**Arc welding robot: product brief**

**Who and why**
- For machine builders who put welding cells into small and medium fabrication shops.
- They want one floor-mounted six-axis robot that arrives with wire supply and torch fitted. Torch cables that catch on fixtures are their main cause of stoppages.

**Performance**
- Reach: 1,440 mm from the base axis to the wrist centre.
- Payload: 10 kg at the tool face, torch included. Its centre of mass may lie 150 mm ahead of the face and 80 mm off its axis.
- Speed: at least 150°/s on the three main axes and 200°/s on the wrist axes.
- Base swing: at least 150° each way.
- Repeatability: ±0.1 mm.
- Welding: 350 A at 60% duty, 1.2 mm steel wire, shielding gas.

**Size and mass**
- The front 400 mm of the forearm is no wider than 280 mm, to pass between clamps.
- No more than 230 kg with a full spool, for a workshop crane.

**Must fit**
- Floor plate: four M16 anchors on a 370 mm square.
- Tool face: six M4 screws on a 56 mm circle, for customers' own torches.
- Wire: 15 kg spools to ISO 544 S300 (300 mm across, 103 mm wide).
- Supply: three-phase 380 V, through the customer's control cabinet.

**Environment and safety**
- Two shifts a day among spatter and grinding dust; IP54.
- Robot safety to ISO 10218-1.

**Business**
- 1,200 a year.
- Factory cost no more than €9,000 with feeder and torch, without cabinet and welding power source.
- Processes and suppliers are open.

**Design reasoning**

## What the stretched arm asks

The worst holding case is the arm straight out at full reach. From shoulder to wrist centre I have 614 + √(200² + 640²) = 1,284.5 mm, and the shoulder stands 155 mm ahead of the base axis, which gives 1,439.5 mm. The payload's centre lies another 250 mm out: 100 mm to the tool face and the brief's 150 mm.

I estimate 17 kg for the lower arm, 24 for the elbow, 9.5 for the forearm and 4.6 for the wrist with its tool flange. The shoulder then holds (17 × 0.30 + 24 × 0.70 + 9.5 × 1.09 + 4.6 × 1.32 + 10 × 1.53) × 9.81 ≈ 526 N m. This number settles much of the layout.

## Where the hose, the wire and the motors go

| Choice | Taken | Rejected, and why |
|---|---|---|
| Torch hose | Through forearm, wrist and tool face, 50 mm clear | Outside the forearm: it swings out as the wrist turns and catches on fixtures |
| Spool and feeder | On the turret, with a pull drive at the torch | On the elbow: about 21 kg × 9.81 × 0.614 = 126 N m more, so 652 N m on a 600 N m shoulder |
| Wrist motors | Across a bridge at the fork's root, with belts to the wrist | Behind the elbow: nested drive shafts would take the room round the hose |
| Cables past J1 | A loop rolling round the reducer | A hollow reducer: the motor moves off the axis and needs another gear stage, against the cost aim |

The two wrist motors are 124 mm long and lie across the forearm, 51 mm apart between axes. They overlap sideways, so the fork measures only 113 + 131 = 244 mm over its covers.

## Six drives against their loads

| Axis | Motor and ratio | Rated / peak, N m | Demand |
|---|---|---|---|
| J1 | 2 kW, 126:1 | 412 / 1,029 | About 80 kg m² stretched, without the motor's rotor: 169°/s in 0.23 s at peak |
| J2 | 2 kW, 121:1 | 600 / 1,500 | 526 N m held |
| J3 | 1 kW, 108:1 | 245 / 612 | About 190 N m held |
| J4 | 400 W, 2 × 50:1 | 43 / 96 | About 30 N m |
| J5 | 150 W, 100:1 | 31 / 70 | 10 × 9.81 × 0.262 + 2 for the wrist ≈ 28 N m |
| J6 | 150 W, 30 × 2:1 | 10 / 16 | 10 × 9.81 × 0.08 = 8 N m |

J1 to J3 use cycloidal reducers whose own main bearings carry the arm. J4 to J6 use strain-wave units. J1 and J2 share a motor type, as do J5 and J6, which serves the cost aim. Every axis motor has a brake.

At its shallowest the lower arm is roughly a 126 × 54 mm box with 7 mm walls, a section modulus of about 68 cm³. The shoulder's full peak torque gives 1,500 / 68 ≈ 22 MPa there. Stiffness matters more than strength, so I keep a closed section.

## Taking play out of the last axis

J6's belt turns a mitre pair, then the 30:1 gearbox, then a 44-tooth pinion on an 88-tooth ring gear round the hollow flange. The mitre gears' play is divided by 60. The spur pair's play isn't, so its pinion is split. Two 56 N springs at 14.5 mm radius turn the halves apart with 2 × 56 × 0.0145 = 1.6 N m, or 3.2 N m at the flange. Above that load the play can return. The payload puts 8 N m there, so the error at the torch has to be worked out, and stiffer springs drawn if it is too large. The halves follow wear without setting.

The flange runs in one preloaded crossed roller bearing, 70 × 86 × 8 mm.

## Cables that bend on every move

I want an inner bend of at least 7.5 lead diameters. The base leaves room for folds of 61 mm radius in the outer layer and 47 in the inner, so no lead there may exceed about 7.6 and 5.9 mm. Each line therefore crosses J1 as thin leads: twenty in all, 4.5 to 6 mm thick, in a band of three layers between sheet walls. Five 10 mm² cores share the welding current, 70 A each.

Four 4.5 mm leads for the wrist cross J4 in a similar loop, on folds of 46 and 51 mm.

The 20 mm hose package goes over an arch and hangs in a bight behind the feeder on a 160 mm radius: (160 − 10) / 20 = 7.5 diameters. It has 2,000 mm free and pays out as the arm reaches.

## An overrun at the base

A 20 mm steel pin in the turret meets a lug in the base just past 170°. Peak torque puts 1,029 / 0.167 = 6.2 kN on it. With 36 mm from the middle of the contact to the pin's root, that is 6,200 × 36 / 785 ≈ 284 MPa, under the 335 MPa at which S355 yields in the 60 mm bar that the pin's flange needs. An overrun at speed bends the pin, which is meant to be unscrewed and drawn upward while the robot stays anchored. It has some 80 × 2.95² / 2 ≈ 350 J to take up, and the energy of the motor's rotor besides; whether it then still stops the arm and comes out has to be worked out, or the pin made stouter.

## Materials and processes at 1,200 a year

This volume repays patterns and simple permanent moulds, but hardly pressure-die tooling. The castings that the shoulder lifts are aluminium: iron with the same walls would weigh 2.7 times as much.

| Pieces | Material | Process, and what it asks |
|---|---|---|
| Base | Cast iron | Sand cast and milled; draft, 3 mm stock |
| Turret | Ductile iron, for the stop lugs' blows | Sand cast round one core; both reducer seats bored with their motor pilots in line |
| Lower arm, forearm | A356 | Sand cast with cores, milled; the arm's core holes are plugged |
| Elbow, wrist body, twist housing, covers | A356 | Gravity die cast, milled |
| Roll tube, pulleys, bend hub, bearing cap | 6061-T6 | Turned, then drilled or milled |
| Pinion halves, ring gear | 42CrMo4 | Turned, hobbed, teeth induction hardened |
| Shafts, quill, tool flange | 42CrMo4 | Turned, journals ground |
| Brackets, stand, guards, connector box | S235 | Laser cut, bent where needed |
| J1 stop pin | S355 | Turned, left soft |
| Spool hood | PETG | Formed hot over a plug |

The load-carrying A356 castings get a T6 heat treatment before machining. Motors, reducers, bearings, belts, mitre gears, seals, feeder, collision mount, pull drive and torch neck are bought.

## Building and servicing it

1. Fit the cable guide, connector box and battery board to the base. Lower the turret with its J1 reducer, and screw the reducer's output up from below.
2. Fit the J1 motor, the J2 reducer and motor, and the lower arm.
3. Build the elbow on a bench with its J3 and J4 drives and bolt it on, then the forearm and the elbow's belt cover.
4. Slide the wrist into the fork, and pin it with the bend hub on the right and the quill on the left.
5. Add the wrist motors, which slide 3 mm each way to tension their belts, and close the fork covers.
6. Clamp the harness to the lower arm and close the elbow's cable cover, then fit stand, feeder and torch.

A key in two notches sets J1, J3, J4 and J6 to zero, a pin sets J2, and two holes brought side by side set J5. The J1 grease drains through a pipe in the base's side. The wrist leads can be renewed apart from the main harness.

## Check against the brief

- **Reach:** met, 1,440 mm to the nearest millimetre.
- **Payload:** met on rated holding torque at J3 and J4, by the estimated link masses. J2's 526 of 600 N m leaves out the hose and harness, whose weight must be added before release. J5 needs 28 of its 31 N m and J6 8 of its 10 before the hose's stiffness is added, so both are to be tested, as are dynamic loads and deflection.
- **Speed:** met, 169°/s on J1 to J3 (150 asked) at up to 3,550 of 5,000 rpm; 280, 240 and 520°/s on the wrist axes (200 asked) at up to 5,200 of 6,000.
- **Base swing:** met, 170° each way against 150°.
- **Repeatability:** to be tested.
- **Welding duty:** the welding connector, pull drive and torch neck are rated for 350 A; heating of the J1 leads, the feeder, the hose package and the tip holder to be tested. Gas and 1.2 mm wire are led to the tip.
- **Forearm width:** met, 244 mm of the 280 allowed.
- **Torch cable clear of fixtures:** not met near J2's rear stop, where the hose comes down on the floor and can catch.
- **Mass:** estimated at 185 kg; a cautious sum by links comes to about 207 kg. Both are under 230 kg; to be weighed.
- **Anchors, tool face, spool, supply:** met, with four 18 mm holes on a 370 mm square, six M4 threads on a 56 mm circle, a spindle for 300 × 103 mm spools, and drives in the cabinet on its 380 V.
- **Two shifts a day:** life not shown; to be worked out for reducers, belts and moving leads.
- **IP54:** not met at the elbow's spout; the rest is to be tested. Most joints have O-rings, lip seals, gaskets or liquid gasket. The spout only squeezes the harness's fabric sleeve, and needs a sealed entry.
- **ISO 10218-1:** not met until the lifting gear is changed; the rest is to be assessed with the cabinet. Brakes and a two-channel stop circuit are provided for.
- **Volume:** the processes suit 1,200 a year; foundry yield to be tested.
- **Cost:** not costed; every part must be priced against the €9,000 first. Shared motors, standard reducers, castings and the J1 cable loop serve it.

The first of these trade-offs, the hose's bend, stays open; the others I accept:
- With J5 bent by 83°, the hose bows between the prongs on a 105 mm radius: (105 − 10) / 20 = 4.75 diameters, short of the 7.5 that I want, and it bends tighter still toward J5's stop at 130°. It also twists with J4 and J6 over about 1 m. It must become thinner, 105 / 8 ≈ 13 mm at most in this pose, or be a hose whose maker allows these bends. Its life is to be tested.
- J5 also turns J6's belt, and the controller must correct for that.
- The controller must keep the torch off the turret in some J2 and J3 poses.
- The encoders' backup cell needs changing every two to three years, by estimate.
- Several long sheet parts need their edges brushed by hand.

## Still to draw: a level lift and a hose off the floor

These must change before release:
- The lifting yoke alone would tip the robot, which can crush someone, and even with the shoulder eyebolt the spool must come off first. The lifting gear must hold the robot level with a full spool and without, and leave no way to hook it by the yoke alone. The centre of mass with the arm folded, and the slings' way past arm and feeder, have to be worked out first.
- Near J2's rear stop the hose's slack comes down on the floor behind the robot, where it can catch. That stop must come sooner, so that the hose stays off the floor in every J3 pose; the angle has to be worked out from the hose's stiffness, with a new place for the lug on the turret, and it costs working room behind the robot.

design.py (build123d, millimetres) builds the pieces and their assembly, and ends with product, the parts list, where each made piece names the folder of its shop programs. Its other words: bodies: what moves as one, the first standing still; joins: how the copies of a body hold; joints: a tree, each at 0 in the pose drawn; couples: gears, screws, belts and cables; cables: drawn only; order: each copy with the way it comes from, and how far; show: about six seconds of the product at work; stands: false if it is held, hung or bolted down; mounted: what a wall, door or bench holds; yearly: how many are made in a year; spec: the ratings, loads, sizes and flows of such a product; drives: what moves each axis; tools: tool points with their payload. Part 1 of 6:

FILE: design.py
"""Six-axis hollow-wrist arc welding robot, 1440 mm reach, with wire spool, feeder and torch.

Each link is drawn in its own frame: X forward, Y to the robot's left, Z up.
"""
import math
from bisect import bisect
from contextlib import contextmanager
from functools import cache
from itertools import accumulate

from build123d import *


# ---------------------------------------------------------------- axes and pose
J2_X, J2_Z = 155, 450
ARM, OFFSET, FORE, FLANGE = 614, 200, 640, 100
LEAN, RAISE, BEND = -22, -5, 83  # J2, J3 and J5 as drawn; forward and down count positive
J1_RANGE, J2_RANGE, J3_RANGE = (-170, 170), (-90, 155), (-150, 80)
J4_RANGE, J5_RANGE, J6_RANGE = (-190, 190), (-105, 130), (-210, 210)

BASE = Rot(0, 0, -90)
LOWER = BASE * Pos(J2_X, 0, J2_Z) * Rot(0, LEAN, 0)
ELBOW = LOWER * Pos(0, 0, ARM) * Rot(0, RAISE, 0)
FOREARM = ELBOW * Pos(0, 0, OFFSET)
WRIST = FOREARM * Pos(FORE, 0, 0) * Rot(0, BEND, 0)

# ---------------------------------------------------------------- shop standards
DRAFT, STOCK, LEAD = 1.5, 3, 0.5  # degrees; machining stock on castings; lead-in chamfer
PIPE_THREAD, NUT_M = 13.15, 42  # R 1/4 to ISO 7-1, and the torch's M42 x 2
PITCH = {3: 0.5, 4: 0.7, 5: 0.8, 6: 1.0, 8: 1.25, 10: 1.5, 12: 1.75, 14: 2.0, 16: 2.0, PIPE_THREAD: 1.337, NUT_M: 2.0}
CLEAR = {3: 3.4, 4: 4.5, 5: 5.5, 6: 6.6, 8: 9, 10: 11}
HEAD = {3: 5.5, 4: 7, 5: 8.5, 6: 10, 8: 13, 10: 16}
SINK = {3: 6.5, 4: 8, 5: 10, 6: 11, 8: 15, 10: 18}
WASHER = {5: (5.3, 10, 1), 6: (6.4, 18, 1.6), 8: (8.4, 21, 4), 10: (10.5, 25, 4)}
HEAVY_WASHER, LARGE_WASHER = (5.3, 15, 2), (4.3, 12, 1)  # DIN 7349 M5 and ISO 7093 M4
POINT, JIG_POINT = 140, 118  # drill points, degrees
SLIP, WIDE_SLIP, TIGHT = 0.02, 0.07, 0.01  # comes off a pilot that is pushed in by hand, and off a large one; goes on a bearing's journal
SNUG, SHIM, GASKET = 0.02, 0.5, (1, 0.8)  # comes off a large ball bearing's seat (N7); a shim, picked on assembly; a flat gasket, free and squeezed
DOWEL_L, ZERO_KEY, ZERO_PIN = 12, 4, 6  # every dowel's length; the key and the pin that an axis is set to zero with
DIAMOND_LAND, KEY_ROOM = 1, 0.3  # the width of a diamond pin's lands; the room over a key's top, to DIN 6885
KEYS = {8: (3, 12, 1.8, 1.4), 10: (3, 12, 1.8, 1.4), 14: (5, 20, 3, 2.3)}  # DIN 6885, by shaft: width, length, depth in the shaft and in the hub
LEAD_D, J3_LEAD_D, HEAVY_LEAD_D, GAS_TUBE_D = 4.5, 5.5, 6, 6  # what rolls in the loops of J1 and J4, on 7.5 diameters or more
CENTRE = ((0, 0),)

# ---------------------------------------------------------------- cycloidal joints: heights above the reducer's output face
RV_SPIGOT, RV_SEAT, RV_PILOT, RV_LENGTH = 12, 48, 60, 66
RV60 = dict(flange=183, heads=22, pilot=152, carrier=134, case_ring=168, case_m=8, out_ring=108, out_m=10, out_screws=12, motor=110, ratio=121)
RV42 = dict(flange=159, heads=20, pilot=136, carrier=118, case_ring=147, case_m=6, out_ring=92, out_m=10, out_screws=9, motor=110, ratio=126)
RV25 = dict(flange=133, heads=20, pilot=113, carrier=94, case_ring=123, case_m=5, out_ring=72, out_m=8, out_screws=9, motor=140, ratio=108)
CASE_SCREWS, RV_DOWEL, HUB_WALL, PLUG_M, WELL_SEAL = 16, 5, 20, 10, (52, 2)  # dowels, hub wall, grease plug and the O-ring inside the carrier screws
J1_OUT, J2_OUT, J3_OUT = 107, -128, -114
INPUT_NOSE, INPUT_STEP, DRAW_M, DRAW_GRIP = 33, 50, 8, 15  # the input gear's end and shoulder; the bolt that draws it onto the motor's shaft, and its length in the shaft

# ---------------------------------------------------------------- servo motors: IEC 60072 flanges
FRAME_130 = dict(side=130, plate=14, pilot=110, spigot=5, holes=145, m=8, shaft=22, reach=52)
FRAME_60 = dict(side=60, plate=6.5, pilot=50, spigot=3, holes=70, m=5, shaft=14, reach=30)
FRAME_40 = dict(side=40, plate=6, pilot=30, spigot=2.5, holes=46, m=4, shaft=8, reach=25)
MAIN_MOTOR, ELBOW_MOTOR, ROLL_MOTOR, WRIST_MOTOR = 244, 206, 136, 124  # lengths
SHAFT_FLAT = 0.5

# ---------------------------------------------------------------- base
FOOT_X, FOOT_Y, FOOT_T, FOOT_R = (-190, 250), 220, 22, 14
ANCHOR_SQUARE, ANCHOR_D, DOWEL_D = 370, 18, 12  # four M16 anchors and two dowels
DRUM_R, DRUM_TOP, IRON_WALL = 190, 153, 7
BASE_FLOOR, PEDESTAL_R, TOOLING_RING = 20, 68, 270  # the floor is solid down to the sole, and carries the robot's tilting moment
RIM_SEAL, LINER = (362, 374, 6), (194, 302, 1)  # the face seal in the rim and the sheet that the cables slide on: bore, outside, height
NECK_X, NECK_Y, NECK_TOP, NECK_BORE, NECK_Z = -194, 70, 140, 72, 80
BOX_BACK, BOX_Y, BOX_Z, BOX_T, BOX_LIP = -296, 180, (12, 148), 2, 20
TOOLING_D = 8.5  # holes by which the castings are held for milling
GUIDE_R, GUIDE_Z, GUIDE_T = (97, 149.5), (23, 152), 1.5  # the two walls that the cable loop rolls between
GUIDE_SHELF, GUIDE_SHELF_Z, GUIDE_LIP = (100, 230), 129, 12  # carries the loop's upper leg between these angles, where the fold never comes
GUIDE_FEET, GUIDE_FOOT, FLOOR_SEAT = (20, 140, 260), (20, 4), 28  # the feet's angles, their width and thickness, and the height of their seats
DRAIN_ANGLE, DRAIN_Z, DRAIN_PIPE, DRAIN_GRIP, DRAIN_HOLE = 220, 95, (13.5, 8.9, 150), 10, 20  # J1's grease leaves by a 1/4 pipe: outside, bore, length

# ---------------------------------------------------------------- turret
TURRET_Z, TURRET_FLOOR, SHELF_Z, RIM_Z = J1_OUT + RV_SEAT, 13, 207, 256
BOWL_TOP = (400, 32, 202)  # height, shift forward and radius of the flared wall
RIM_KNEE, RIM_SLOPE = 26, 31  # the rim rises from this X, at this angle
BOSS_R, SHOULDER_R, BOSS_Y = 84, 93, (J2_OUT + RV_SEAT, J2_OUT + RV60["motor"])
REAR_X, REAR_Y, DECK_X, DECK_Z = -240, (-92, 166), -138, 254
PAD_Y, PAD_X, PAD_Z = 212, (-6, -100), (186, 232)
CROSS_WALL_X, WINDOW_Y, WINDOW_Z = 34, -142, 230
PASSAGE_R, PASSAGE_ANGLE, PASSAGE_D = 124, 210, 62  # the cables' way through the floor
PASSAGE_GRIP = (-2, 10)  # the grommet holds the leads between these heights from the floor
# Each line crosses J1 as thin leads for continuous flexing, which lie in a band of three layers: size; place outward, and toward the loop's inside
LOOP_LINES = {"power": [(HEAVY_LEAD_D, -21, 0), (HEAVY_LEAD_D, -14, 0), (J3_LEAD_D, -14, 7), (LEAD_D, -21, 7), (LEAD_D, -21, 14), (LEAD_D, -14, 14)],  # J1 to J6
              "encoder": [(LEAD_D, out, inward) for out in (-7, 0) for inward in (0, 7, 14)],
              "welding": [(HEAVY_LEAD_D, *at) for at in ((7, 0), (14, 0), (21, 0), (7, 7), (14, 7))],
              "control": [(LEAD_D, 14, 14), (LEAD_D, 21, 14)],
              "gas": [(GAS_TUBE_D, 21, 7)]}
LOOP_LEADS = [lead for leads in LOOP_LINES.values() for lead in leads]
LOOP_R, LOOP_Z, LOOP_NECK_Z, RISE_R = PASSAGE_R, 25, 73, 27  # the rolling loop in the base; its outer layer's height on the floor and in the neck, and its fixed bend up into the turret
FOLD_ANGLE, FOLD_R, SADDLE_ANGLE = -4, 61, 100  # its fold moves half as far as J1: at the stop it has come 86 degrees, and is 13 short of the saddle
DECK_WAYS, DECK_HOLE_D = {"welding": (0, 0), "control": (1, 6), "gas": (1, -8)}, 25  # which of the deck's holes, and Y in it
YOKE_X, YOKE_T, YOKE_Y, YOKE_TOP, YOKE_LEGS, YOKE_FOOT = -146, 8, (-84, 152), 412, (-40, 108), 62
EAR_Y, EAR_R, EAR_ANGLES = (-78, -66), 108, (75, 57)  # the ear on the shoulder and its holes: a pin passes through the first into the arm when J2 stands at zero
TOWER_RIBS = (280, 304)  # heights of the ribs that back the forward J2 lug

# ---------------------------------------------------------------- stops, met just past each range
# J2 and J3: a rubber-faced block, sunk between two shoulders on the arm, meets cast lugs
STOP_L, STOP_W, STOP_H, STOP_SUNK, STOP_PAD, STOP_HOLES, OVERRUN = 44, 28, 28, 6, 8, 22, 1.5
J2_STOP, J3_STOP = (118, -15, -112), (108, 203, -98)  # radius, angle from the arm, top of the shoulders
# J1: a sleeved pin meets a lug in the base. It holds the motor's peak torque, and bends to take up an overrun at speed.
# It is screwed down in the turret's open bowl, and is drawn upward through a seat that is wide enough to pass it bent
PIN_R, PIN_ANGLE, PIN_D, PIN_SLEEVE, PIN_Z, PIN_LUG_TOP = 167, 130, 20, (26, 30), (106, 178), 128
PIN_SPIGOT, PIN_FLANGE, PIN_RING = 34, (56, 8), 44

# ---------------------------------------------------------------- lower arm: rows of height, rear, front, inner and outer side, fullness
ARM_PARTING, ARM_WALL, ARM_DRAFT = 134, 7, 2.5
HUB_R, HUB_OUT = (86, 69), (183, 160)
ARM_ROWS = [(0, -82, 82, 118, 179, 9, 12), (60, -94, 70, 118, 175, 8, 12), (120, -102, 44, 116, 169, 8, 12), (200, -106, 24, 110, 163, 8, 12), (300, -108, 18, 105, 159, 8, 12),
            (400, -107, 22, 104, 157, 8, 12), (480, -101, 35, 104, 156, 8, 12), (560, -81, 57, 104, 156, 8, 12), (ARM, -65, 65, 104, 156, 9, 12)]
RIDGE_ROWS = [(118, -74, 6, 122, 160, 2.4, 4), (180, -92, 6, 120, 176, 2.4, 4), (300, -98, 6, 118, 181, 2.6, 4), (430, -96, 10, 118, 174, 2.4, 4), (510, -72, 16, 118, 148, 2.4, 4)]
CORE_HOLES, CORE_HOLE_D, CORE_RIM_D, CORE_HOLE_Y = ((-50, 234), (-52, 420)), 50, 60, -101
CLIP_HOLES, CLIP_Y = ((-88, 245), (-88, 325)), -103  # two tapped bosses on the inner face, for the user's hose clips
CLAMP_AT, CLAMP_SIZE, CLAMP_Y, CLAMP_PAD_DRAFT = (-44, 302), (92, 84), (-184, -234), 9
HARNESS_D, HARNESS_GRIP = 38, 36  # the sleeve, and what squeezes it

# ---------------------------------------------------------------- elbow: the column's rows are height, rear, front, right, left, fullness
J3_SEAT, J3_MOTOR = J3_OUT + RV_SEAT, J3_OUT + RV25["motor"]
COLUMN_ROWS = [(-34, -20, 58, -52, 9, 4, 4), (20, -40, 112, -60, 11, 4, 4), (66, -8, 164, -61, 13, 4, 4), (100, 56, 198, -60, 40, 3, 3.5), (135, 92, 228, -56, 52, 3, 3), (172, 122, 244, -42, 42, 3, 3)]
BARREL_R, BARREL_X = (82, 73), 258
CASE_X, CASE_R, CASE_END, CASE_RIM = (76, 112), 85, (172, 58), 11
BELT_COVER_X, BULKHEAD_X, J4_MOTOR_Y = 60, 124, 159
BULGE_Y, BULGE_COVER_Y = -168, -186
SPOUT_AT, SPOUT_ANGLE, SPOUT_W = (108, 98), 60, 68
LID_AT, LID_Y, LID_D, LID_BORE = (112, 66), 58, 56, 32
GLAND_AT, GLAND_Y, GLAND_D = (142, 106), 50, 34  # a 24 plug passes it, and then a 20 plug beside the first one's lead
ALU_WALL = 6
ROLL_UNIT = dict(flange=130, body=113, collar=10, length=52, case_ring=122, out_ring=68, in_ring=65, bore=56, ratio=50)  # hollow strain-wave unit
ROLL_BEARING = (100, 125, 13)  # 6820
ROLL_FLOAT = 0.5  # end room behind its outer ring, so that the reducer's bearing alone locates the roll tube along J4
BARREL_BORE, BEARING_SHOULDER, BARREL_LINER = 136, 120, (126, 233, 1)  # the liner's ends and thickness
BARREL_CORED, BARREL_RECESS = 225, (229, 236)  # the bore is cast up to this X, and milled on to these in two cuts
GLAND_LINES = {"J3 power": (10, -7, -4), "J3 encoder": (7, 0, 8), "J4": (9, 7, -4)}  # size, and place in the grommet
# The four leads of J5 and J6 cross J4 in a rolling loop, two wide and two deep: one leg lies on the reducer's case, the other on the roll tube, and each ends in a saddle
LEAD_APART, LEAD_X, LEAD_R = 5, (131, 228), (62, 53, 35)  # the saddles' X; the radius of the leads' middle on the case, on the tube and inside it
LEAD_LANDS, LEAD_FOLD, LEAD_LUG_Y = 246, 391, -86  # angles at which the leads meet the case, and fold back; the fold moves 88 degrees each way
LEAD_SADDLE, LEAD_SADDLE_HOLES, LEAD_SADDLE_FOOT, LEAD_RISE = (12, 11.5), (12, 21), 1.5, 5.5  # width and height; its screws stand to one side; the leads' middle lies so far above its seat
TUBE_BORE, TUBE_RING, GUARD_TUBE, GUARD_PLAY = 80, 90, (50, 55), 0.15
MOTOR_PLATE_T = 6
GUARD_Y, GUARD_Z, GUARD_X, GUARD_T = (138, 199), 45, 256, 2
GUARD_WING = (186, 106)  # its lower flange is wider from this X on, and reaches this Y
BRACKET_X, BRACKET_Y, BRACKET_Z, BRACKET_T = -160, 58, (-62, 46), 4
BRACKET_SCREWS = (88, -36)  # apart, and height from the roll axis
COVER_WALL, COVER_SEAT, COVER_STOCK, COVER_DRAFT = 4.5, 9, 3.5, 2
SHUT_OFF = 5  # the lean of the spout's mouth, where the die's halves shut on each other

ROLL_PULLEY_X, TUBE_FLOOR, TUBE_SEAL = 84, 8, (55, 63, 5)

# ---------------------------------------------------------------- forearm
ROOT_X, ROOT_R, ROOT_PILOT = (260, 278), 74, 2
PRONG_X, PRONG_R, PRONG_WALL, PRONG_SCREWS = 282, 53, 5, 11
RIGHT_Y, LEFT_Y = (74, 82, 92, 113), (96.5, 104, 110, 131)  # out from the middle: inner face, seats, cover joint, cover face
GAP_Y, GAP_FLARE = 52, (440, 505)  # the gap between the prongs widens between these X
NOSE_X, NOSE_Z = 698, 28
BRIDGE_X, BRIDGE_Z, MOTOR_ROOM = 440, 27, (31, 80)  # carries the wrist motors over the torch cable
MOTOR_WINDOW, MOTOR_SUNK, DRIVER_HOLE = (56, 44), 12, 16  # the motors' flanges lie so far under the cover joint
LEAD_SLOT, LEAD_SLOT_Z, LEAD_Z = (25, 19), 39, 35.5  # passes the wrist leads with their plugs on
ROOT_ANGLES, ROOT_SUNK = (22, 62), 2  # the root's screws in each quarter, clear of the bridge's floor, and the depth of their seats
MOTOR_Z, BEND_BELT, TWIST_BELT, ROLL_BELT = 55, 600, 700, 500
BELT_PITCH, BELT_W, BELT_T, PITCH_LINE, BELT_SLIDE = 5, 9, 2, 0.57, 3  # HTD 5M; a motor slides so far each way
GROOVE_DEPTH, GROOVE_R, GROOVE_FLANK, GROOVE_TIP = 2.16, 1.6, 7, 0.48  # HTD 5M groove: its radius, flank angle and the radius of the tooth tips
WRIST_TEETH, ROLL_TEETH, PULLEY_HUB, PULLEY_FACE, PULLEY_SPIGOT = 20, (24, 48), 2.5, 10.5, (24, 1)
WRIST_PLATE, WRIST_PLATE_T, WRIST_PLATE_SCREWS = (84, 40), 4, (68, 24)

# ---------------------------------------------------------------- wrist
RING_X, RING_R, LOBE_Y, LOBE_R = (47, 66, 97), 67, 66, 29
LUG_RING, LUG_ANGLES, LUG_R, LUG_X, WRIST_DOWELS = 132, (58, 130, 230, 302), 7.5, 78, 114
CHEEK_Y, CHEEK_R = (-72, -34), 50
POST_Y, POST_Z, POST_X = (43, 95), 30, -52
BEND_UNIT = dict(out=80, fixed=62, length=26, ring=18, out_ring=72, fixed_ring=52, pilot=44, wave=42, ratio=100)  # strain-wave unit
HUB_D, HUB_FLANGE, HUB_RING = 64, (84, 5), 74
QUILL_PILOT, QUILL_RING, SIDE_BEARING = (30, 6), 42, (50, 65, 7)  # 6810
SMALL_BEARING, BEARING_SPAN, BOND = (10, 22, 6), 20.5, 0.025  # 6900 with C3 clearance, so that the tight journal leaves it play; its seat has a gap for retaining compound
COLLAR_D, COLLAR_L = 12.5, 2  # with its shim
FLANGE_BEARING, FLANGE_BEARING_X, CLAMP_GAP = (70, 86, 8), 80, 0.3  # preloaded crossed rollers; the journal is so much shorter than their ring
FLANGE_D, FLANGE_BORE, FLANGE_RING, GEAR_RING = 80, 50, 56, 63  # the tool face of hollow-wrist welding arms: M4 on a 56 circle
CAP_D, CAP_RING, FLANGE_SEAL = 112, 102, (80, 90, 5)
MODULE, PINION_TEETH, GEAR_TEETH, GEAR_X, GEAR_ROOM, BACKLASH = 1, 44, 88, (55, 65), 53, 0.05
MITRE_MODULE, MITRE_TEETH, MITRE_BACK, MITRE_BORE, MITRE_SEAT, MITRE_ROOM = 1.5, 16, 21, 8, 12, 27
TWIST_UNIT = dict(body=50, floor=22, heads=46, case_ring=44, out=30, out_ring=22, pilot=10, ratio=30)  # strain-wave gearbox between the mitre gears and the pinion
SCISSOR_SPRING = dict(wire=0.9, outer=4.8, active_coils=4, free_length=11, fitted_length=9)  # 56 N; two of them give the pinion's halves 1.6 N m
SCISSOR_RING, SCISSOR_PLAY, SETTING_PIN, WRIST_PLUG_M = 29, 0.1, 3, 6  # the springs' circle, the loose half's end play, and the small grease plugs

# ---------------------------------------------------------------- torch: distances from the flange
ADAPTER_D, ADAPTER_L, MOUNT_END, SOCKET_D, SOCKET_L = 114, 36, 124, 70, 20
DRIVE_RING, DRIVE_L, DRIVE_D = (96, 18), 84, 90
HOLDER_D, HOLDER_L, HOLDER_STEP, NECK_PLUG, NECK_SHANK, NECK_KEY = 62, 48, 32, 20, 28, (5, 2.3)  # plug, shank and keyway
NUT_D, NUT_Z, NUT_FLUTES = 52, (33, 50, 56), 12  # the neck's nut: its rim, its floor and its end, from the holder's shoulder
NECK_CONE, NECK_SEAL = (10, 15), (15.6, 1.5, 5)  # the contact cone's start and half angle; the O-ring's seat, cord and place
NECK_D, NECK_BEND_AT, NECK_R, NECK_ANGLE, NECK_TAIL = 22, 426, 80, 32, 52
NECK_BORE_D, NECK_CORE, NECK_SLEEVE = 12, 18, 20  # the live copper tube and its insulation, under the steel jacket
NOZZLE_L, NOZZLE_D, NOZZLE_LAP, INSULATOR = 78, (33, 21), 12, (26, 16)
TIP_HOLDER_L, TIP_L, STICKOUT = 36, 26, 15

# ---------------------------------------------------------------- wire supply
STAND_T, SPOOL_AT, STAND_TOP, STAND_X = 8, (-232, 334), 526, (-290, -104)
SPOOL_D, SPOOL_W, SPOOL_BORE, SPOOL_Y = 300, 103, 50.5, 237  # ISO 544 S300
HOOD_D, HOOD_L, HOOD_T, SPINDLE_RING = 330, 152, 1.5, 44
SHELF_X, SHELF_Y, SHELF_T, SHELF_LIP, PAD_T = (-307, -73), (163, 331), 5, 30, 3
FEEDER_X, FEEDER_Y, FEEDER_H, OUTLET_AT = (-295, -85), (200, 325), 188, (-117, 269)
CONDUIT_D, FEEDER_GUARD, ELBOW_GUARD, GUARD_BOLTS = 20, 270, 180, 56
HOSE_R, HOSE_HEADING, HOSE_LOW = 160, 213, 400  # the hose package hangs in a bight behind the feeder: its bends, its direction from the outlet, and its lowest point
HOSE_LEG, HOSE_LEAD = (810, 930), 50  # heights at which its rising leg starts to bend, and has its corner; the last corner, behind the elbow's guard
BOW_R, BOW_ANGLE = 105, 37  # the hose package's slack rises between the prongs on this radius, at this angle


# ================================================================ drawing aids
def top(z, x=0, y=0):
    return Plane((x, y, z), (1, 0, 0), (0, 0, 1))


def under(z, x=0, y=0):
    return Plane((x, y, z), (1, 0, 0), (0, 0, -1))


def right(y, x=0, z=0):
    """Faces the robot's right; its coordinates are X and Z."""
    return Plane((x, y, z), (1, 0, 0), (0, -1, 0))


def left(y, x=0, z=0):
    """Faces the robot's left; its coordinates are X and -Z."""
    return Plane((x, y, z), (1, 0, 0), (0, 1, 0))


def front(x, y=0, z=0):
    """Faces forward; its coordinates are Y and Z."""
    return Plane((x, y, z), (0, 1, 0), (1, 0, 0))


def back(x, y=0, z=0):
    """Faces backward; its coordinates are Y and -Z."""
    return Plane((x, y, z), (0, 1, 0), (-1, 0, 0))


def facing(plane):
    """The same plane, looking the other way."""
    return Plane(plane.origin, plane.x_dir, -plane.z_dir)


def flipped(points):
    """The same places, seen from the other side."""
    return [(p[0], -p[1], *p[2:]) for p in points]


def polar(r, angle, x=0, y=0):
    return x + r * math.cos(math.radians(angle)), y + r * math.sin(math.radians(angle))


def ring(count, d, first=0):
    return [polar(d / 2, first + 360 * k / count) for k in range(count)]


def grid(w, h, x=0, y=0):
    return [(x + a * w / 2, y + b * h / 2) for a, b in ((-1, -1), (1, -1), (1, 1), (-1, 1))]


def pair(apart, angle=0, x=0, y=0):
    return [polar(way * apart / 2, angle, x, y) for way in (-1, 1)]


def rect(x0, x1, y0, y1, r=0):
    return [(x0, y0, r), (x1, y0, r), (x1, y1, r), (x0, y1, r)]


def square(side, r=0):
    return rect(-side / 2, side / 2, -side / 2, side / 2, r)


def hull(*circles):
    """Corners (x, y, radius) of the outline that wraps these circles (x, y, radius), taken anticlockwise."""
    def normal(a, b):
        return math.atan2(b[1] - a[1], b[0] - a[0]) - math.acos((a[2] - b[2]) / math.dist(a[:2], b[:2]))

    corners = []
    for k, (x, y, r) in enumerate(circles):
        start = normal(circles[k - 1], circles[k])
        sweep = (normal(circles[k], circles[(k + 1) % len(circles)]) - start) % math.tau
        parts = math.ceil(sweep / 2.2)
        corners += [(*polar(r / math.cos(sweep / parts / 2), math.degrees(start + sweep * (n + 0.5) / parts), x, y), r) for n in range(parts)]
    return corners


def stretches(corners, grow=0):
    """The lines (start, end) and arcs (start, middle, end) of a polygon with rounded corners, grown all round."""
    points = [Vector(c[0], c[1]) for c in corners]
    sense = math.copysign(1, sum(a.cross(b).Z for a, b in zip(points, points[1:] + points[:1])))
    turns = []
    for k, corner in enumerate(corners):
        come, go = (points[k] - points[k - 1]).normalized(), (points[(k + 1) % len(points)] - points[k]).normalized()
        angle = math.atan2(come.cross(go).Z, come.dot(go))
        inward = (go - come).normalized()
        convex = math.copysign(1, angle) * sense
        tip = points[k] - inward * (convex * grow / math.cos(angle / 2))
        r = max(corner[2] + convex * grow, 0.5) if len(corner) > 2 and corner[2] else 0
        reach = r * math.tan(abs(angle) / 2)
        turns.append((tip - come * reach, tip + inward * (r / math.cos(angle / 2) - r), tip + go * reach))
    out = []
    for turn, after in zip(turns, turns[1:] + turns[:1]):
        out += [turn] * ((turn[0] - turn[2]).length > 1e-6) + [(turn[2], after[0])] * ((turn[2] - after[0]).length > 1e-6)
    return out


def outline(corners, grow=0):
    return Wire([Edge.make_line(*s) if len(s) == 2 else Edge.make_three_point_arc(*s) for s in stretches(corners, grow)])


def sketch(plane, corners, grow=0):
    return plane * Face(outline(corners, grow))


def block(plane, corners, low, high, edge=0, grow=0, parting=None, draft=DRAFT):
    """A prism from low to high along the plane's normal. It tapers away from the parting, if it has one, and its free ends get the edge radius."""
    levels = [low, parting, high] if parting is not None and low < parting < high else [low, high]
    lean = lambda h: 0 if parting is None else abs(h - parting) * math.tan(math.radians(draft))
    if parting is None:
        solid = Solid.extrude(sketch(top(low), corners, grow), (0, 0, high - low))
    else:
        solid = Solid.make_loft([top(h) * outline(corners, grow - lean(h)) for h in levels], ruled=True)
    free = [h for h in (low, high) if parting is None or (h < parting if h == low else h > parting)]
    if edge:
        solid = solid.fillet(edge, [e for e in solid.edges() if any(all(abs((e @ t).Z - h) < 1e-4 for t in (0, 0.5, 1)) for h in free)])
    return plane.location * solid


def turned(plane, profile):
    """A solid of revolution about the plane's normal, from corners (radius, height) or (radius, height, fillet)."""
    return plane.location * Solid.revolve(sketch(Plane.XZ, profile), 360, Axis.Z)


def disc(plane, d, low, high, bore=0):
    return turned(plane, rect(bore / 2, d / 2, low, high))


def boss(plane, d, high, edge=3, draft=DRAFT):
    """A drafted round boss that is d across at its top."""
    return turned(plane, [(0, 0), (d / 2 + high * math.tan(math.radians(draft)), 0), (d / 2, high, edge), (0, high)])


def on(plane, points):
    """A plane at each of these points of a plane."""
    return [plane.shift_origin(plane.from_local_coords((*p[:2], 0))) for p in points]


def section(x, y0, y1, z0, z1, n, mid, slope):
    """The outline across X at x: y0 to y1 wide at height mid, z0 to z1 high. n (above, below): 2 an ellipse, 6 nearly square."""
    y, half, edges = (y0 + y1) / 2, (y1 - y0) / 2, []
    for high, power in zip((z1 - mid, z0 - mid), n):
        lean = min(slope * abs(high), 0.6 * half)
        turns = [k * math.pi / 400 for k in range(401)]
        rise = [abs(math.sin(t)) ** (2 / power) if 0 < k < 400 else 0 for k, t in enumerate(turns)]
        fine = [Vector(x, y + (half - lean * r) * math.copysign(abs(math.cos(t)) ** (2 / power), math.cos(t)), mid + high * r) for t, r in zip(turns, rise)]
        run = [0, *accumulate((b - a).length for a, b in zip(fine, fine[1:]))]
        spots = [(bisect(run, s := run[-1] * k / 12) - 1, s) for k in range(1, 12)]
        points = [fine[0], *(fine[i] + (fine[i + 1] - fine[i]) * ((s - run[i]) / (run[i + 1] - run[i])) for i, s in spots), fine[-1]]
        ways = [Vector(0, -lean, way * high).normalized() * (run[-1] / 12) for way in (1, -1)]
        edges.append(Edge.make_spline(points, ways, parameters=list(range(13)), scale=False))
    return Wire(edges)


def even(rows, count=20):
    """Rows at even steps, on curves that pass through the given ones and never overshoot them."""
    steps = [b[0] - a[0] for a, b in zip(rows, rows[1:])]
    rates = [[(v - u) / h for u, v in zip(a, b)] for a, b, h in zip(rows, rows[1:], steps)]
    slopes = [rates[0], *([2 * p * q / (p + q) if p * q > 0 else 0 for p, q in zip(a, b)] for a, b in zip(rates, rates[1:])), rates[-1]]
    out = []
    for i in range(count):
        s, k = i * sum(steps) / (count - 1), 0
        while k < len(steps) - 1 and s > steps[k]:
            s, k = s - steps[k], k + 1
        t, h = s / steps[k], steps[k]
        out.append([(1 + 2 * t) * (1 - t) ** 2 * a + t * (1 - t) ** 2 * h * p + t * t * (3 - 2 * t) * b + t * t * (t - 1) * h * q
                    for a, b, p, q in zip(rows[k], rows[k + 1], slopes[k], slopes[k + 1])])
    return out


def body(at, rows, mid=0, wall=0, draft=DRAFT):
    """A smooth solid along the plane's X through rows (x, y0, y1, z0, z1, fullness above, fullness below); with wall, the room inside it."""
    rows = even(rows)
    near = [(rows[max(k - 1, 0)], rows[min(k + 1, len(rows) - 1)]) for k in range(len(rows))]
    steep = [[math.hypot(1, (b[i] - a[i]) / (b[0] - a[0])) for i in range(5)] for a, b in near]
    return Solid.make_loft([at * section(r[0], *(r[i] + wall * s[i] * (1 if i % 2 else -1) for i in range(1, 5)), r[5:], mid,
                                         math.tan(math.radians(draft)) * max(s[1:3])) for r, s in zip(rows, steep)])


def inset(corners, by):
    """These corners, moved inward all round."""
    points = [Vector(c[0], c[1]) for c in corners]
    sense, out = math.copysign(1, sum(a.cross(b).Z for a, b in zip(points, points[1:] + points[:1]))), []
    for k, p in enumerate(points):
        come, go = (p - points[k - 1]).normalized(), (points[(k + 1) % len(points)] - p).normalized()
        convex = math.copysign(1, come.cross(go).Z) * sense
        tip = p + (go - come).normalized() * (convex * by / math.cos(math.radians(come.get_angle(go)) / 2))
        out.append((tip.X, tip.Y, max(corners[k][2] - by, 2) if convex > 0 else corners[k][2]))
    return out


def turn_about(corners, angle, x=0, y=0):
    """These corners turned about the origin, then shifted."""
    c, s = math.cos(math.radians(angle)), math.sin(math.radians(angle))
    return [(x + p[0] * c - p[1] * s, y + p[0] * s + p[1] * c, *p[2:]) for p in corners]


def broken(profile, size=LEAD):
    """A turned profile with its square outer edges chamfered; a third number gives a corner its own chamfer."""
    points = [Vector(p[0], p[1]) for p in profile]
    sense = sum(a.cross(b).Z for a, b in zip(points, points[1:] + points[:1]))
    out = []
    for k, p in enumerate(points):
        come, go = (p - points[k - 1]).normalized(), (points[(k + 1) % len(points)] - p).normalized()
        c = profile[k][2] if len(profile[k]) > 2 else size
        if p.X and c and come.cross(go).Z * sense > 0 and abs(come.dot(go)) < 1e-6:
            out += [tuple(p - come * c)[:2], tuple(p + go * c)[:2]]
        else:
            out.append(profile[k][:2])
    return out


def tooth_gap(module, teeth, backlash):
    """One flank of an involute tooth gap, as (radius, angle from the gap's middle) from the root to past the tip."""
    pitch, angle = module * teeth / 2, math.radians(20)
    base = pitch * math.cos(angle)
    involute = lambda r: math.tan(a := math.acos(min(base / r, 1))) - a
    return [(r, (math.pi * module / 2 + backlash) / (2 * pitch) + involute(r) - involute(pitch)) for r in (pitch - 1.25 * module, pitch - 0.6 * module, pitch, pitch + 0.55 * module, pitch + 1.1 * module)]


# ================================================================ machined features
CUTS = []  # what is machined on the piece last built, in order; its programs are written from this list


def piece(make):
    """Builds a piece once, with a fresh list of cuts."""
    @cache
    def build(*sizes):
        CUTS.clear()
        return make(*sizes)
    return build


def take(solids, **feature):
    CUTS.append(feature)
    add(solids, mode=Mode.SUBTRACT, clean=False)


def lathe(profile, chamfer=LEAD):
    """The piece's turned shape about Z, from corners (radius, height)."""
    CUTS.append(dict(kind="turn", profile=broken(profile, chamfer)))
    revolve(sketch(Plane.XZ, CUTS[-1]["profile"]), Axis.Z)


def face_off(plane, note):
    """Takes away all that stands above the plane."""
    take([block(plane, square(2000), 0, 40)], kind="face", plane=plane, note=note)


def bore(plane, d, depth, note, at=CENTRE, fit=False, inner=0, above=0.5, lead=True, from_far_side=False):
    """A round seat or, with inner, a ring. A fit is finished to H7 and gets a lead-in; from_far_side: in line with the bore that lies opposite."""
    mouth = [(d / 2, -LEAD), (d / 2 + LEAD, 0), (d / 2 + LEAD, above)] if fit and lead else [(d / 2, above)]
    profile = [(inner / 2, -depth), (d / 2, -depth), *mouth, (inner / 2, above)]
    take([turned(p, profile) for p in on(plane, at)], kind="bore", plane=plane, at=at, d=d, inner=inner, depth=depth, above=above, fit=fit, lead=lead, far=from_far_side, note=note)


def spot_face(plane, d, note, at=CENTRE, above=STOCK + 1, inner=0):
    bore(plane, d, 0, note, at, inner=inner, above=above)


def back_face(plane, d, depth, note):
    """A seat on the far side of a bore, cut through the bore, so that it is square to it."""
    take([disc(plane, d, -depth - 8, -depth)], kind="back_face", plane=plane, d=d, depth=depth, width=8, note=note)


def lead_in(face, d, note, behind=0):
    """The chamfer at the mouth of a bore that is made from the other side; behind: it lies so far under this face, and is cut through the bore."""
    mouth = facing(face.offset(-behind)) if behind else face
    take([turned(mouth, [(0, -LEAD), (d / 2, -LEAD), (d / 2 + 2 * LEAD, LEAD), (0, LEAD)])], kind="lead_in", plane=face, d=d, depth=behind, note=note)


def break_edge(plane, corners, note):
    """The chamfer round the outside of a machined face that stands proud."""
    keeps = block(plane, corners, -3 * LEAD, LEAD, grow=2 * LEAD, parting=-3 * LEAD, draft=45)
    take([block(plane, corners, -3 * LEAD, LEAD, grow=3 * LEAD) - keeps], kind="break_edge", plane=plane, corners=corners, note=note)


def pocket(plane, corners, depth, note, above=0.5):
    take([block(plane, corners, -depth, above)], kind="pocket", plane=plane, corners=corners, depth=depth, above=above, note=note)


def drill_tip(d, depth, angle):
    return [(0, -depth - d / 2 / math.tan(math.radians(angle / 2))), (d / 2, -depth)]


def drill(plane, d, depth, note, at=CENTRE, ream=False, above=0.5, jig=False):
    """A hole whose full diameter reaches this depth. jig: drilled in a jig, "first" of all or after the rest."""
    profile = [*drill_tip(d, depth, JIG_POINT if jig else POINT), (d / 2, above), (0, above)]
    take([turned(p, profile) for p in on(plane, at)], kind="ream" if ream else "drill", plane=plane, at=at, d=d, depth=depth, above=above, jig=jig, note=note)


def tap(plane, m, depth, note, at=CENTRE, above=0.5, jig=False):
    """A thread of this depth; its core hole runs three pitches further."""
    core = m - PITCH[m]
    profile = [*drill_tip(core, depth + 3 * PITCH[m], JIG_POINT if jig else POINT), (core / 2, -depth), (m / 2, -depth), (m / 2, above), (0, above)]
    take([turned(p, profile) for p in on(plane, at)], kind="tap", plane=plane, at=at, d=m, depth=depth, above=above, jig=jig, note=note)


def grease_port(plane, depth, note, above=2, m=PLUG_M):
    """A way into a gear chamber, tapped for its plug."""
    drill(plane, m - PITCH[m], depth, note, above=above, jig=True)
    tap(plane, m, 2 * m - 2, "thread of the " + note, above=above, jig=True)


def dowel_hole(plane, d, at, jig=False):
    drill(plane, d, DOWEL_L / 2 + 1, "dowel hole", at, ream=True, jig=jig)


def cone_seat(plane, m):
    """The dimple that takes the whole cone of a set screw."""
    return turned(plane, [*drill_tip(2, m / 2, JIG_POINT), (1, 1 - m / 2), (m / 2 + 0.5, 0.5), (0, 0.5)])


def dimple(plane, m):
    take([cone_seat(plane, m)], kind="dimple", plane=plane, at=CENTRE, d=2, sink=m, depth=m / 2, above=0, jig=True, note="set screw's dimple")


def key_shape(w, length):
    return rect(-length / 2, length / 2, -w / 2, w / 2, w / 2)


def keyway(plane, w, length, depth, note):
    take([block(plane, key_shape(w, length), -depth, 0.5)], kind="keyway", plane=plane, d=w, length=length, depth=depth, note=note)


def broach(w, reach, low, high):
    """A keyway on the +X side of a bore."""
    take([block(Plane.XY, rect(0, reach, -w / 2, w / 2), low - 1, high + 1)], kind="broach", w=w, reach=reach, low=low, high=high)


def zero_notch(face, r, angle, depth):
    """Half of an axis's zero mark, in a rim of this radius: a key lies in both halves only when the axis stands at zero."""
    middle = face.from_local_coords((*polar(r + 2, angle), 0))
    keyway(Plane(middle, middle - face.origin, face.z_dir), ZERO_KEY, 10, depth, "zero notch")


def screw_holes(seat, m, depth, note, at, sunk=0):
    """Clearance holes under the heads' seat, counterbored from so far above it."""
    if sunk:
        spot_face(seat, SINK[m], "counterbores of the " + note, at, above=sunk + 0.5)
    drill(seat, CLEAR[m], depth + 1, note, at)


def radial(angle, r, z):
    """A plane on the side of a round piece, facing out."""
    return Plane((*polar(r, angle), z), (0, 0, 1), (*polar(1, angle), 0))


# ================================================================ base
ANCHORS = grid(ANCHOR_SQUARE, ANCHOR_SQUARE, sum(FOOT_X) / 2)
SOLE = [*rect(*FOOT_X, -FOOT_Y, FOOT_Y, FOOT_R), (FOOT_X[0], NECK_Y + FOOT_X[0] - NECK_X), (NECK_X, NECK_Y), (NECK_X, -NECK_Y), (FOOT_X[0], NECK_X - FOOT_X[0] - NECK_Y)]
BASE_HOLES = ring(4, TOOLING_RING, 45)
NECK_SCREWS, EARTH_AT = grid(104, 84), (52, 0)
GREASE_DRAIN, DRAIN_OUTLET = radial(DRAIN_ANGLE, PEDESTAL_R + 1, DRAIN_Z), radial(DRAIN_ANGLE, DRUM_R + 1.5, DRAIN_Z)
SADDLE_SPAN, SADDLE_AT = 78, polar(LOOP_R, SADDLE_ANGLE)  # the harness saddle
GUIDE_SCREW_R = LOOP_R + SADDLE_SPAN / 2
SADDLE_SCREWS, GUIDE_SCREWS = pair(SADDLE_SPAN, SADDLE_ANGLE, *SADDLE_AT), [polar(GUIDE_SCREW_R, a) for a in GUIDE_FEET]
STOP_REACH = STOP_W / 2 + STOP_PAD


def lug(radius, angle, side, thick, inward, outward):
    """The outline of the lug that a stop block meets on that side when it stands at this angle."""
    near, far = side * STOP_REACH, side * (STOP_REACH + thick)
    return turn_about(rect(radius - inward, radius + outward, min(near, far), max(near, far), 4.5), angle + side * OVERRUN)


def sole_room(reach=1):
    """The core in the pedestal, with so much print."""
    roof = J1_OUT - HUB_WALL - STOCK
    return turned(Plane.XY, [(0, -STOCK - reach), (60, -STOCK - reach), (61, -STOCK), (59, roof, 4), (0, roof)])


def zero_lug(low, high):
    return block(right(0), rect(DRUM_R - 5, DRUM_R + 6, low, high, 3), -9, 9, edge=2, parting=0)


@cache
def base_body():
    rim, floor, pedestal = DRUM_TOP + STOCK, BASE_FLOOR, J1_OUT + RV_SPIGOT + STOCK
    half = polar(PIN_R, J1_RANGE[1] + OVERRUN)[1] - PIN_SLEEVE[0] / 2 + (PIN_Z[0] - floor + 2) * math.tan(math.radians(1.1))
    with BuildPart() as base:
        add(block(Plane.XY, rect(*FOOT_X, -FOOT_Y, FOOT_Y, FOOT_R), -STOCK, FOOT_T, edge=3, parting=-STOCK))
        add(turned(Plane.XY, [(0, 5), (DRUM_R + 8.4, 5), (DRUM_R + 8, FOOT_T - 0.5), (DRUM_R + 2.6, FOOT_T - 0.5, 5), (DRUM_R, rim), (0, rim)]))
        add(block(Plane.XY, rect(NECK_X - 5.5, -150, -NECK_Y, NECK_Y, 8), -STOCK, NECK_TOP, edge=5, parting=-STOCK, draft=1.1))
        fillet(base.edges(Select.NEW), 4)
        # cable chamber round the pedestal; the J1 stop lug stands in it from the floor up
        add(turned(Plane.XY, [(0, pedestal), (PEDESTAL_R, pedestal, 2), (PEDESTAL_R + 3, floor, 12), (DRUM_R - IRON_WALL - 2, floor, 10), (DRUM_R - IRON_WALL + 1, rim + 1), (0, rim + 1)]), mode=Mode.SUBTRACT)
        add(block(Plane.XY, turn_about(rect(PIN_R - 12, DRUM_R + 1, -half, half, 4), PIN_ANGLE + 180), floor - 2, PIN_LUG_TOP, edge=1.5, parting=floor - 2, draft=1.1))
        fillet(base.edges(Select.NEW), 2.5)
        for seat in on(top(floor - 2), SADDLE_SCREWS + GUIDE_SCREWS):
            add(boss(seat, 20, 12, 2))
        add(zero_lug(DRUM_TOP - 11, rim - 0.5))
        add(well(top(J1_OUT)), mode=Mode.SUBTRACT)
    return base.part


@cache
def base_casting():
    return base_body() - sole_room()


def carrier_holes(rv):
    return ring(rv["out_screws"], rv["out_ring"])


def carrier_dowel(rv):
    return [polar(rv["out_ring"] / 2, 180 / rv["out_screws"])]

def carrier_seat(out, rv):
    """The pilot that takes a reducer's carrier, and the holes for its screws and its dowel."""
    bore(out.offset(RV_SPIGOT), rv["carrier"], RV_SPIGOT, "carrier pilot", fit=True, inner=WELL_D - 6)
    drill(out, CLEAR[rv["out_m"]], HUB_WALL + 2 * STOCK, "carrier screw holes", carrier_holes(rv))
    dowel_hole(out, RV_DOWEL, carrier_dowel(rv), jig=True)


WELL_D = 44  # grease well in front of the input gear


def well(out):
    """What the pattern leaves out of a carrier seat: the pilot less its stock, and the grease well."""
    return turned(out, [(0, -6), (WELL_D / 2 - 1, -6, 3), (WELL_D / 2, STOCK, 1), (40, STOCK, 3), (41, 30), (0, 30)])


@piece
def make_base():
    out = top(J1_OUT)
    with BuildPart() as base:
        add(base_casting())
        drill(top(BASE_FLOOR), TOOLING_D, BASE_FLOOR + STOCK + 1, "tooling holes", BASE_HOLES, jig="first")
        drill(under(0), 16, 5, "room for the heads of the holding screws", BASE_HOLES, above=STOCK + 0.5, jig="first")
        face_off(under(0), "sole")
        break_edge(under(0), SOLE, "sole")
        drill(under(0), ANCHOR_D, FOOT_T + 1, "anchor holes", ANCHORS)
        drill(under(0), DOWEL_D, FOOT_T + 2, "dowel holes", [(FOOT_X[1] - 22, 0), (ANCHORS[0][0] + 44, FOOT_Y - 22)], ream=True)
        spot_face(under(J1_OUT - HUB_WALL), 112, "seat of the carrier screws")
        face_off(top(DRUM_TOP), "rim")
        bore(top(DRUM_TOP), RIM_SEAL[1], RIM_SEAL[2], "seal seat", fit=True, inner=RIM_SEAL[0] - 30)
        zero_notch(top(DRUM_TOP), DRUM_R + 5, 0, 12)
        spot_face(out.offset(RV_SPIGOT), 2 * PEDESTAL_R + 6, "top of the pedestal", inner=70)
        carrier_seat(out, RV42)
        spot_face(top(FOOT_T - 2), 34, "anchor seats", ANCHORS, above=3)
        spot_face(top(FLOOR_SEAT), 24, "seats of the saddle and the cable guide", SADDLE_SCREWS + GUIDE_SCREWS, above=3)
        tap(top(FLOOR_SEAT), 6, 10, "saddle and guide threads", SADDLE_SCREWS + GUIDE_SCREWS, jig=True)
        neck = back(NECK_X, 0, NECK_Z)
        face_off(neck, "neck")
        bore(neck, NECK_BORE, 22, "cable way")
        tap(neck, 6, 12, "connector box and earth threads", [*NECK_SCREWS, EARTH_AT])
        drill(out, PLUG_M - PITCH[PLUG_M], J1_OUT - DRAIN_Z + 2, "way from the well down to the drain")
        drill(DRAIN_OUTLET, DRAIN_HOLE, IRON_WALL + 6, "way for the drain pipe", above=2, jig=True)
        drill(GREASE_DRAIN, PLUG_M - PITCH[PLUG_M], PEDESTAL_R, "grease drain", above=2, jig=True)
        tap(GREASE_DRAIN, PIPE_THREAD, DRAIN_GRIP + 2, "thread of the drain pipe", above=2, jig=True)
    return base.part


# ================================================================ turret
TOWER = hull((J2_X, J2_Z, SHOULDER_R - 7), (46, 364, 22), (28, 200, 8), (180, 200, 8))
FLOOR_HOLES = [(-120, 50), (118, 110), (162, 20), (-42, -170)]
PIN_SEAT, PIN_SCREWS = top(PIN_Z[1], *polar(PIN_R, PIN_ANGLE)), ring(4, PIN_RING, PIN_ANGLE + 45)
PAD_SCREWS = [(x, z) for x in PAD_X for z in PAD_Z]
YOKE_SCREWS = [(YOKE_X - YOKE_FOOT + back_, y) for y in YOKE_LEGS for back_ in (12, 34)]
JUNCTION_AT, DECK_HOLES = (-42, WINDOW_Y + 2), [(-210, 54), (-210, 12)]  # where the harness branches, and where the feeder's lines leave
J1_FILLER = Plane((0, BOSS_R - 1.5, TURRET_Z + 48), (1, 0, 0), (0, *polar(1, 35)))  # slants over the rim
J2_FILLER = top(0, J2_X, BOSS_Y[1] - 30).offset(J2_Z).rotated((0, -25, 0)).offset(SHOULDER_R - 1)
EYE_SEAT = top(J2_Z + SHOULDER_R - 2.5, J2_X, BOSS_Y[1] - 20)  # for an M12 eyebolt: the robot is slung from this and the yoke's two eyes, which stand round its centre of mass
DRAIN_ANGLES, JUNCTION_Z = (106, 222), TURRET_Z + 20  # the bowl drains outward, past the J1 seal
JUNCTION_SCREWS = pair(SADDLE_SPAN, 0, *JUNCTION_AT)


def bowl(grow, floor, high):
    """The turret's drum and its flared wall."""
    z, shift, r = BOWL_TOP
    part = (high - SHELF_Z) / (z - SHELF_Z)
    flare = [Wire.make_circle(DRUM_R + grow, top(SHELF_Z)), Wire.make_circle(DRUM_R + grow + (r - DRUM_R) * part, top(high, shift * part))]
    return [turned(Plane.XY, [(0, floor), (DRUM_R + grow, floor, 6 * (grow < 0)), (DRUM_R + grow, SHELF_Z), (0, SHELF_Z)]), Solid.make_loft(flare, ruled=True)]


def turret_rear(grow=0):
    side = [(REAR_X, DECK_Z + 5, 10), (REAR_X, 212, 20), (REAR_X + 36, TURRET_Z + 3, 12), (-50, TURRET_Z + 3, 10), (-50, DECK_Z + 5, 10)]
    return block(Plane.XZ, side, -REAR_Y[1] - grow, -REAR_Y[0] + grow, edge=0 if grow else 5, grow=grow + min(grow, 0) / 2, parting=0, draft=1.1)


def notch(grow=0):
    """Room on the turret's right for the lower arm and the harness."""
    seat = BOSS_Y[0] - STOCK + 1
    ahead = block(right(WINDOW_Y), rect(CROSS_WALL_X - grow, 500, 100, 700), -100, 180, grow=-100 * math.tan(math.radians(DRAFT)), parting=-100, draft=-DRAFT)
    return block(Plane.YZ, [(-300, SHELF_Z - 5), (-102, SHELF_Z, 10), (seat, 362), (seat, 600), (-300, 600)], 0, 400, grow=grow) & ahead


def reducer_room(seat, rv, length):
    """The cored bore behind a reducer's seat, with stock on its pilots."""
    return turned(seat, [(0, 40), (rv["pilot"] / 2 - STOCK, 40), (rv["pilot"] / 2 - STOCK - 1, -RV_LENGTH + RV_SEAT + STOCK), (FRAME_130["pilot"] / 2 - STOCK - 1, -RV_LENGTH + RV_SEAT),
                         (FRAME_130["pilot"] / 2 - STOCK - 2, -length - 30), (0, -length - 30)])


J1_SEAT, J2_SEAT, BOSS_L = under(TURRET_Z), right(BOSS_Y[0], J2_X, J2_Z), RV42["motor"] - RV_SEAT
J1_UNIT, J2_UNIT, J3_UNIT = Plane((0, 0, J1_OUT), (0, 1, 0), (0, 0, 1)), Plane((J2_X, J2_OUT, J2_Z), (-1, 0, 0), (0, 1, 0)), Plane((0, J3_OUT, 0), (0, 0, 1), (0, 1, 0))


def shoulder_ear(near, far):
    return block(right(0, J2_X, J2_Z), [polar(80, 94), (*polar(126, 88), 9), (*polar(130, 66), 70), (*polar(122, 46), 14), polar(80, 34)], near, far, parting=0)


def shoulder_boss():
    return boss(right(BOSS_Y[1] + STOCK, J2_X, J2_Z), 2 * SHOULDER_R - 2, BOSS_L + 2 * STOCK, 1)


@cache
def turret_core():
    floor = TURRET_Z + TURRET_FLOOR
    with BuildPart() as room:
        add(bowl(-IRON_WALL, floor, 430))
        add(turret_rear(-IRON_WALL))
        add(block(Plane.XY, rect(DECK_X, -40, REAR_Y[0] + 10, REAR_Y[1] - IRON_WALL, 12), SHELF_Z, 300))
        add(block(Plane.XY, rect(0, J2_X - SHOULDER_R - 1, -90, 0, 4), 400, 550))
        add(notch(9), mode=Mode.SUBTRACT)
        add(block(front(0, WINDOW_Y, WINDOW_Z), rect(-25, 25, -22, 21, 10), CROSS_WALL_X - 20, CROSS_WALL_X + 4))
        crown = TURRET_Z + BOSS_L + STOCK
        add(turned(Plane.XY, [(0, floor - 1), (BOSS_R + 6, floor - 1), (BOSS_R + 6, floor), (BOSS_R - 0.5, floor + 0.5, 5), (BOSS_R - 2, crown, 2), (0, crown)]), mode=Mode.SUBTRACT)
        add(block(Plane.XY, rect(J2_X - 20, J2_X - 12, -100, -30, 3), floor - 1, J2_Z), mode=Mode.SUBTRACT)  # rib under the shoulder
        for seat in on(top(floor - 1), JUNCTION_SCREWS):
            add(boss(seat, 24, JUNCTION_Z - floor + 1, 2), mode=Mode.SUBTRACT)
        add(boss(top(floor - 1, *polar(PIN_R, PIN_ANGLE)), PIN_FLANGE[0] + 10, PIN_Z[1] + STOCK - floor + 1), mode=Mode.SUBTRACT)
        add(block(Plane.XY, rect(REAR_X, DECK_X, *REAR_Y), DECK_Z - IRON_WALL, DECK_Z + 8), mode=Mode.SUBTRACT)
        add([block(Plane.XY, rect(YOKE_X - YOKE_FOOT, YOKE_X - 16, y - 14, y + 14, 8), DECK_Z - 22, DECK_Z, edge=3) for y in YOKE_LEGS], mode=Mode.SUBTRACT)
        add(block(Plane.XZ, [(52, 385), polar(228, RIM_SLOPE, RIM_KNEE, RIM_Z + 2), polar(272, RIM_SLOPE, RIM_KNEE, RIM_Z + 2), (259, 555), (52, 555)], 0, 26.5))  # print
        add(shoulder_ear(0, -EAR_Y[1]))  # fills the undercut beside the ear
        add(shoulder_boss(), mode=Mode.SUBTRACT)
        add(block(Plane.XY, rect(0, FRAME_130["side"] / 2 + 3, -50, 0, 4), 400, 500))  # lets the J1 motor lift out past the shoulder
        add([reducer_room(J1_SEAT, RV42, BOSS_L), reducer_room(J2_SEAT, RV60, BOSS_L)])
    return room.part


@cache
def turret_skin():
    knee = (RIM_KNEE, RIM_Z + 1, 60)
    above_rim = [(-400, RIM_Z + 4.5), (-70, RIM_Z + 4.5), (-50, RIM_Z + 1), knee, polar(400, RIM_SLOPE, *knee[:2]), (-400, 600)]
    radius, angle, _ = J2_STOP
    with BuildPart() as turret:
        add(bowl(0, TURRET_Z - 8, 410))
        add(block(Plane.XZ, rect(-300, 300, 100, TURRET_Z - 5.6), -260, 260, parting=0, draft=-1.1), mode=Mode.SUBTRACT)
        add(turret_rear())
        for x in PAD_X:
            add(block(left(0), flipped(rect(x - 28, x + 28, PAD_Z[0] - 22, PAD_Z[1] + 28, 12)), 120, PAD_Y + STOCK, edge=2, parting=0))
        add(block(Plane.XZ, above_rim, -260, 260, parting=0, draft=-1.1), mode=Mode.SUBTRACT)
        add(block(Plane.XZ, TOWER, 26, 104, parting=0))
        add(notch(), mode=Mode.SUBTRACT)
        tower = block(Plane.XZ, TOWER, 26, 110, grow=-0.5, parting=0)
        for end, side in zip(J2_RANGE, (1, -1)):
            add(block(right(0, J2_X, J2_Z), lug(radius, 90 - angle - end, side, 30, 24, 26), 76, 108, edge=2, parting=76) & tower)
        for z in TOWER_RIBS:
            add(block(Plane.XZ, rect(J2_X + 22, J2_X + 70, z - 5, z + 5, 4), 86, 106, edge=2, parting=86) & tower)
        add(block(Plane.XZ, rect(J2_X + 30, J2_X + 40, TOWER_RIBS[0], TOWER_RIBS[1] + 24, 3), 86, 103, parting=86))
        add([zero_lug(TURRET_Z - 2.5, TURRET_Z + 11), shoulder_ear(-EAR_Y[1], -EAR_Y[0])])
        add(shoulder_boss())
    return turret.part


@cache
def turret_casting():
    return turret_skin() - turret_core()


def reducer_seat(seat, rv, length):
    """Pilots for a reducer's case and its motor, bored in line, and the case's threads."""
    bore(seat, rv["pilot"], RV_LENGTH - RV_SEAT + 2, "reducer pilot", fit=True)
    bore(seat.offset(RV_SEAT - RV_LENGTH - 2), FRAME_130["pilot"], length + STOCK - RV_LENGTH + RV_SEAT, "motor pilot", fit=True, lead=False)
    tap(seat, rv["case_m"], rv["heads"] - 6, "reducer threads", case_holes(rv))


def case_holes(rv):
    return ring(CASE_SCREWS, rv["case_ring"], 180 / CASE_SCREWS)


def case_dowel(rv):
    return [(rv["case_ring"] / 2, 0)]


def case_seat(unit_plane):
    """The face that a reducer's case stands on, with X toward its dowel."""
    return facing(unit_plane.offset(RV_SEAT))


def motor_holes(frame):
    return ring(4, frame["holes"], 45)


@piece
def make_turret():
    floor = TURRET_Z + TURRET_FLOOR
    with BuildPart() as turret:
        add(turret_casting())
        drill(top(floor), TOOLING_D, TURRET_FLOOR + 9, "tooling holes", FLOOR_HOLES, above=2, jig="first")
        face_off(J1_SEAT, "sole")
        spot_face(J2_SEAT, 2 * SHOULDER_R + 2, "shoulder seat")
        for seat, unit_plane, rv, across in ((J1_SEAT, J1_UNIT, RV42, 2 * BOSS_R + 6), (J2_SEAT, J2_UNIT, RV60, 2 * SHOULDER_R + 3)):
            reducer_seat(seat, rv, BOSS_L)
            dowel_hole(case_seat(unit_plane), RV_DOWEL, case_dowel(rv))
            back_face(seat, across, BOSS_L, "motor seat")
            lead_in(seat, FRAME_130["pilot"], "motor pilot", BOSS_L)
        bore(J1_SEAT, PASSAGE_D, TURRET_FLOOR + 2, "cable passage", [polar(PASSAGE_R, -PASSAGE_ANGLE)])
        bore(J1_SEAT, PIN_SPIGOT, PIN_Z[1] - TURRET_Z + STOCK + 1, "pilot of the stop pin", [polar(PIN_R, -PIN_ANGLE)], fit=True, lead=False)
        zero_notch(J1_SEAT, DRUM_R + 5, 0, 12)
        drill(right(EAR_Y[0], J2_X, J2_Z), ZERO_PIN, EAR_Y[1] - EAR_Y[0] + 1, "zero pin holes", [polar(EAR_R, a) for a in EAR_ANGLES], ream=True)
        face_off(left(PAD_Y), "stand pads")
        tap(left(PAD_Y), 10, 17, "stand threads", flipped(PAD_SCREWS))
        for y in YOKE_LEGS:
            pocket(top(DECK_Z), rect(YOKE_X - YOKE_FOOT - 6, YOKE_X + 4, y - 27, y + 27, 9), 0, "seat of the lifting yoke", above=9)
        tap(top(DECK_Z), 8, 14, "lifting yoke threads", YOKE_SCREWS)
        spot_face(PIN_SEAT, PIN_FLANGE[0] + 2, "seat of the stop pin")
        tap(PIN_SEAT, 6, 14, "stop pin threads", PIN_SCREWS, jig=True)
        spot_face(top(DECK_Z + 2), DECK_HOLE_D + 12, "grommet seats", DECK_HOLES, above=6)
        drill(top(DECK_Z + 2), DECK_HOLE_D, 12, "ways for the feeder's lines", DECK_HOLES)
        spot_face(EYE_SEAT, 30, "eyebolt seat", above=3)
        tap(EYE_SEAT, 12, 22, "eyebolt thread")
        tap(top(JUNCTION_Z), 6, 10, "junction threads", JUNCTION_SCREWS, jig=True)
        tap(J1_SEAT, PLUG_M, TURRET_FLOOR + 4, "threads of the tooling holes' plugs", flipped(FLOOR_HOLES), jig=True)
        for angle in DRAIN_ANGLES:
            drill(radial(angle, DRUM_R, floor + 3), TOOLING_D, IRON_WALL + 8, "drain", above=2, jig=True)
        for seat in (top(TURRET_Z + BOSS_L), left(BOSS_Y[1], J2_X, J2_Z)):
            tap(seat, 8, 16, "motor threads", motor_holes(FRAME_130), jig=True)
        grease_port(J1_FILLER, 40, "J1 grease filler", above=5)
        grease_port(J2_FILLER, 42, "J2 grease filler", above=3)
    return turret.part


# ================================================================ lower arm
ARM_PLANE = Plane((0, 0, 0), (0, 0, 1), (0, -1, 0))
ARM_HUBS = [(left(J2_OUT), RV60), (left(J3_OUT, 0, ARM), RV25)]
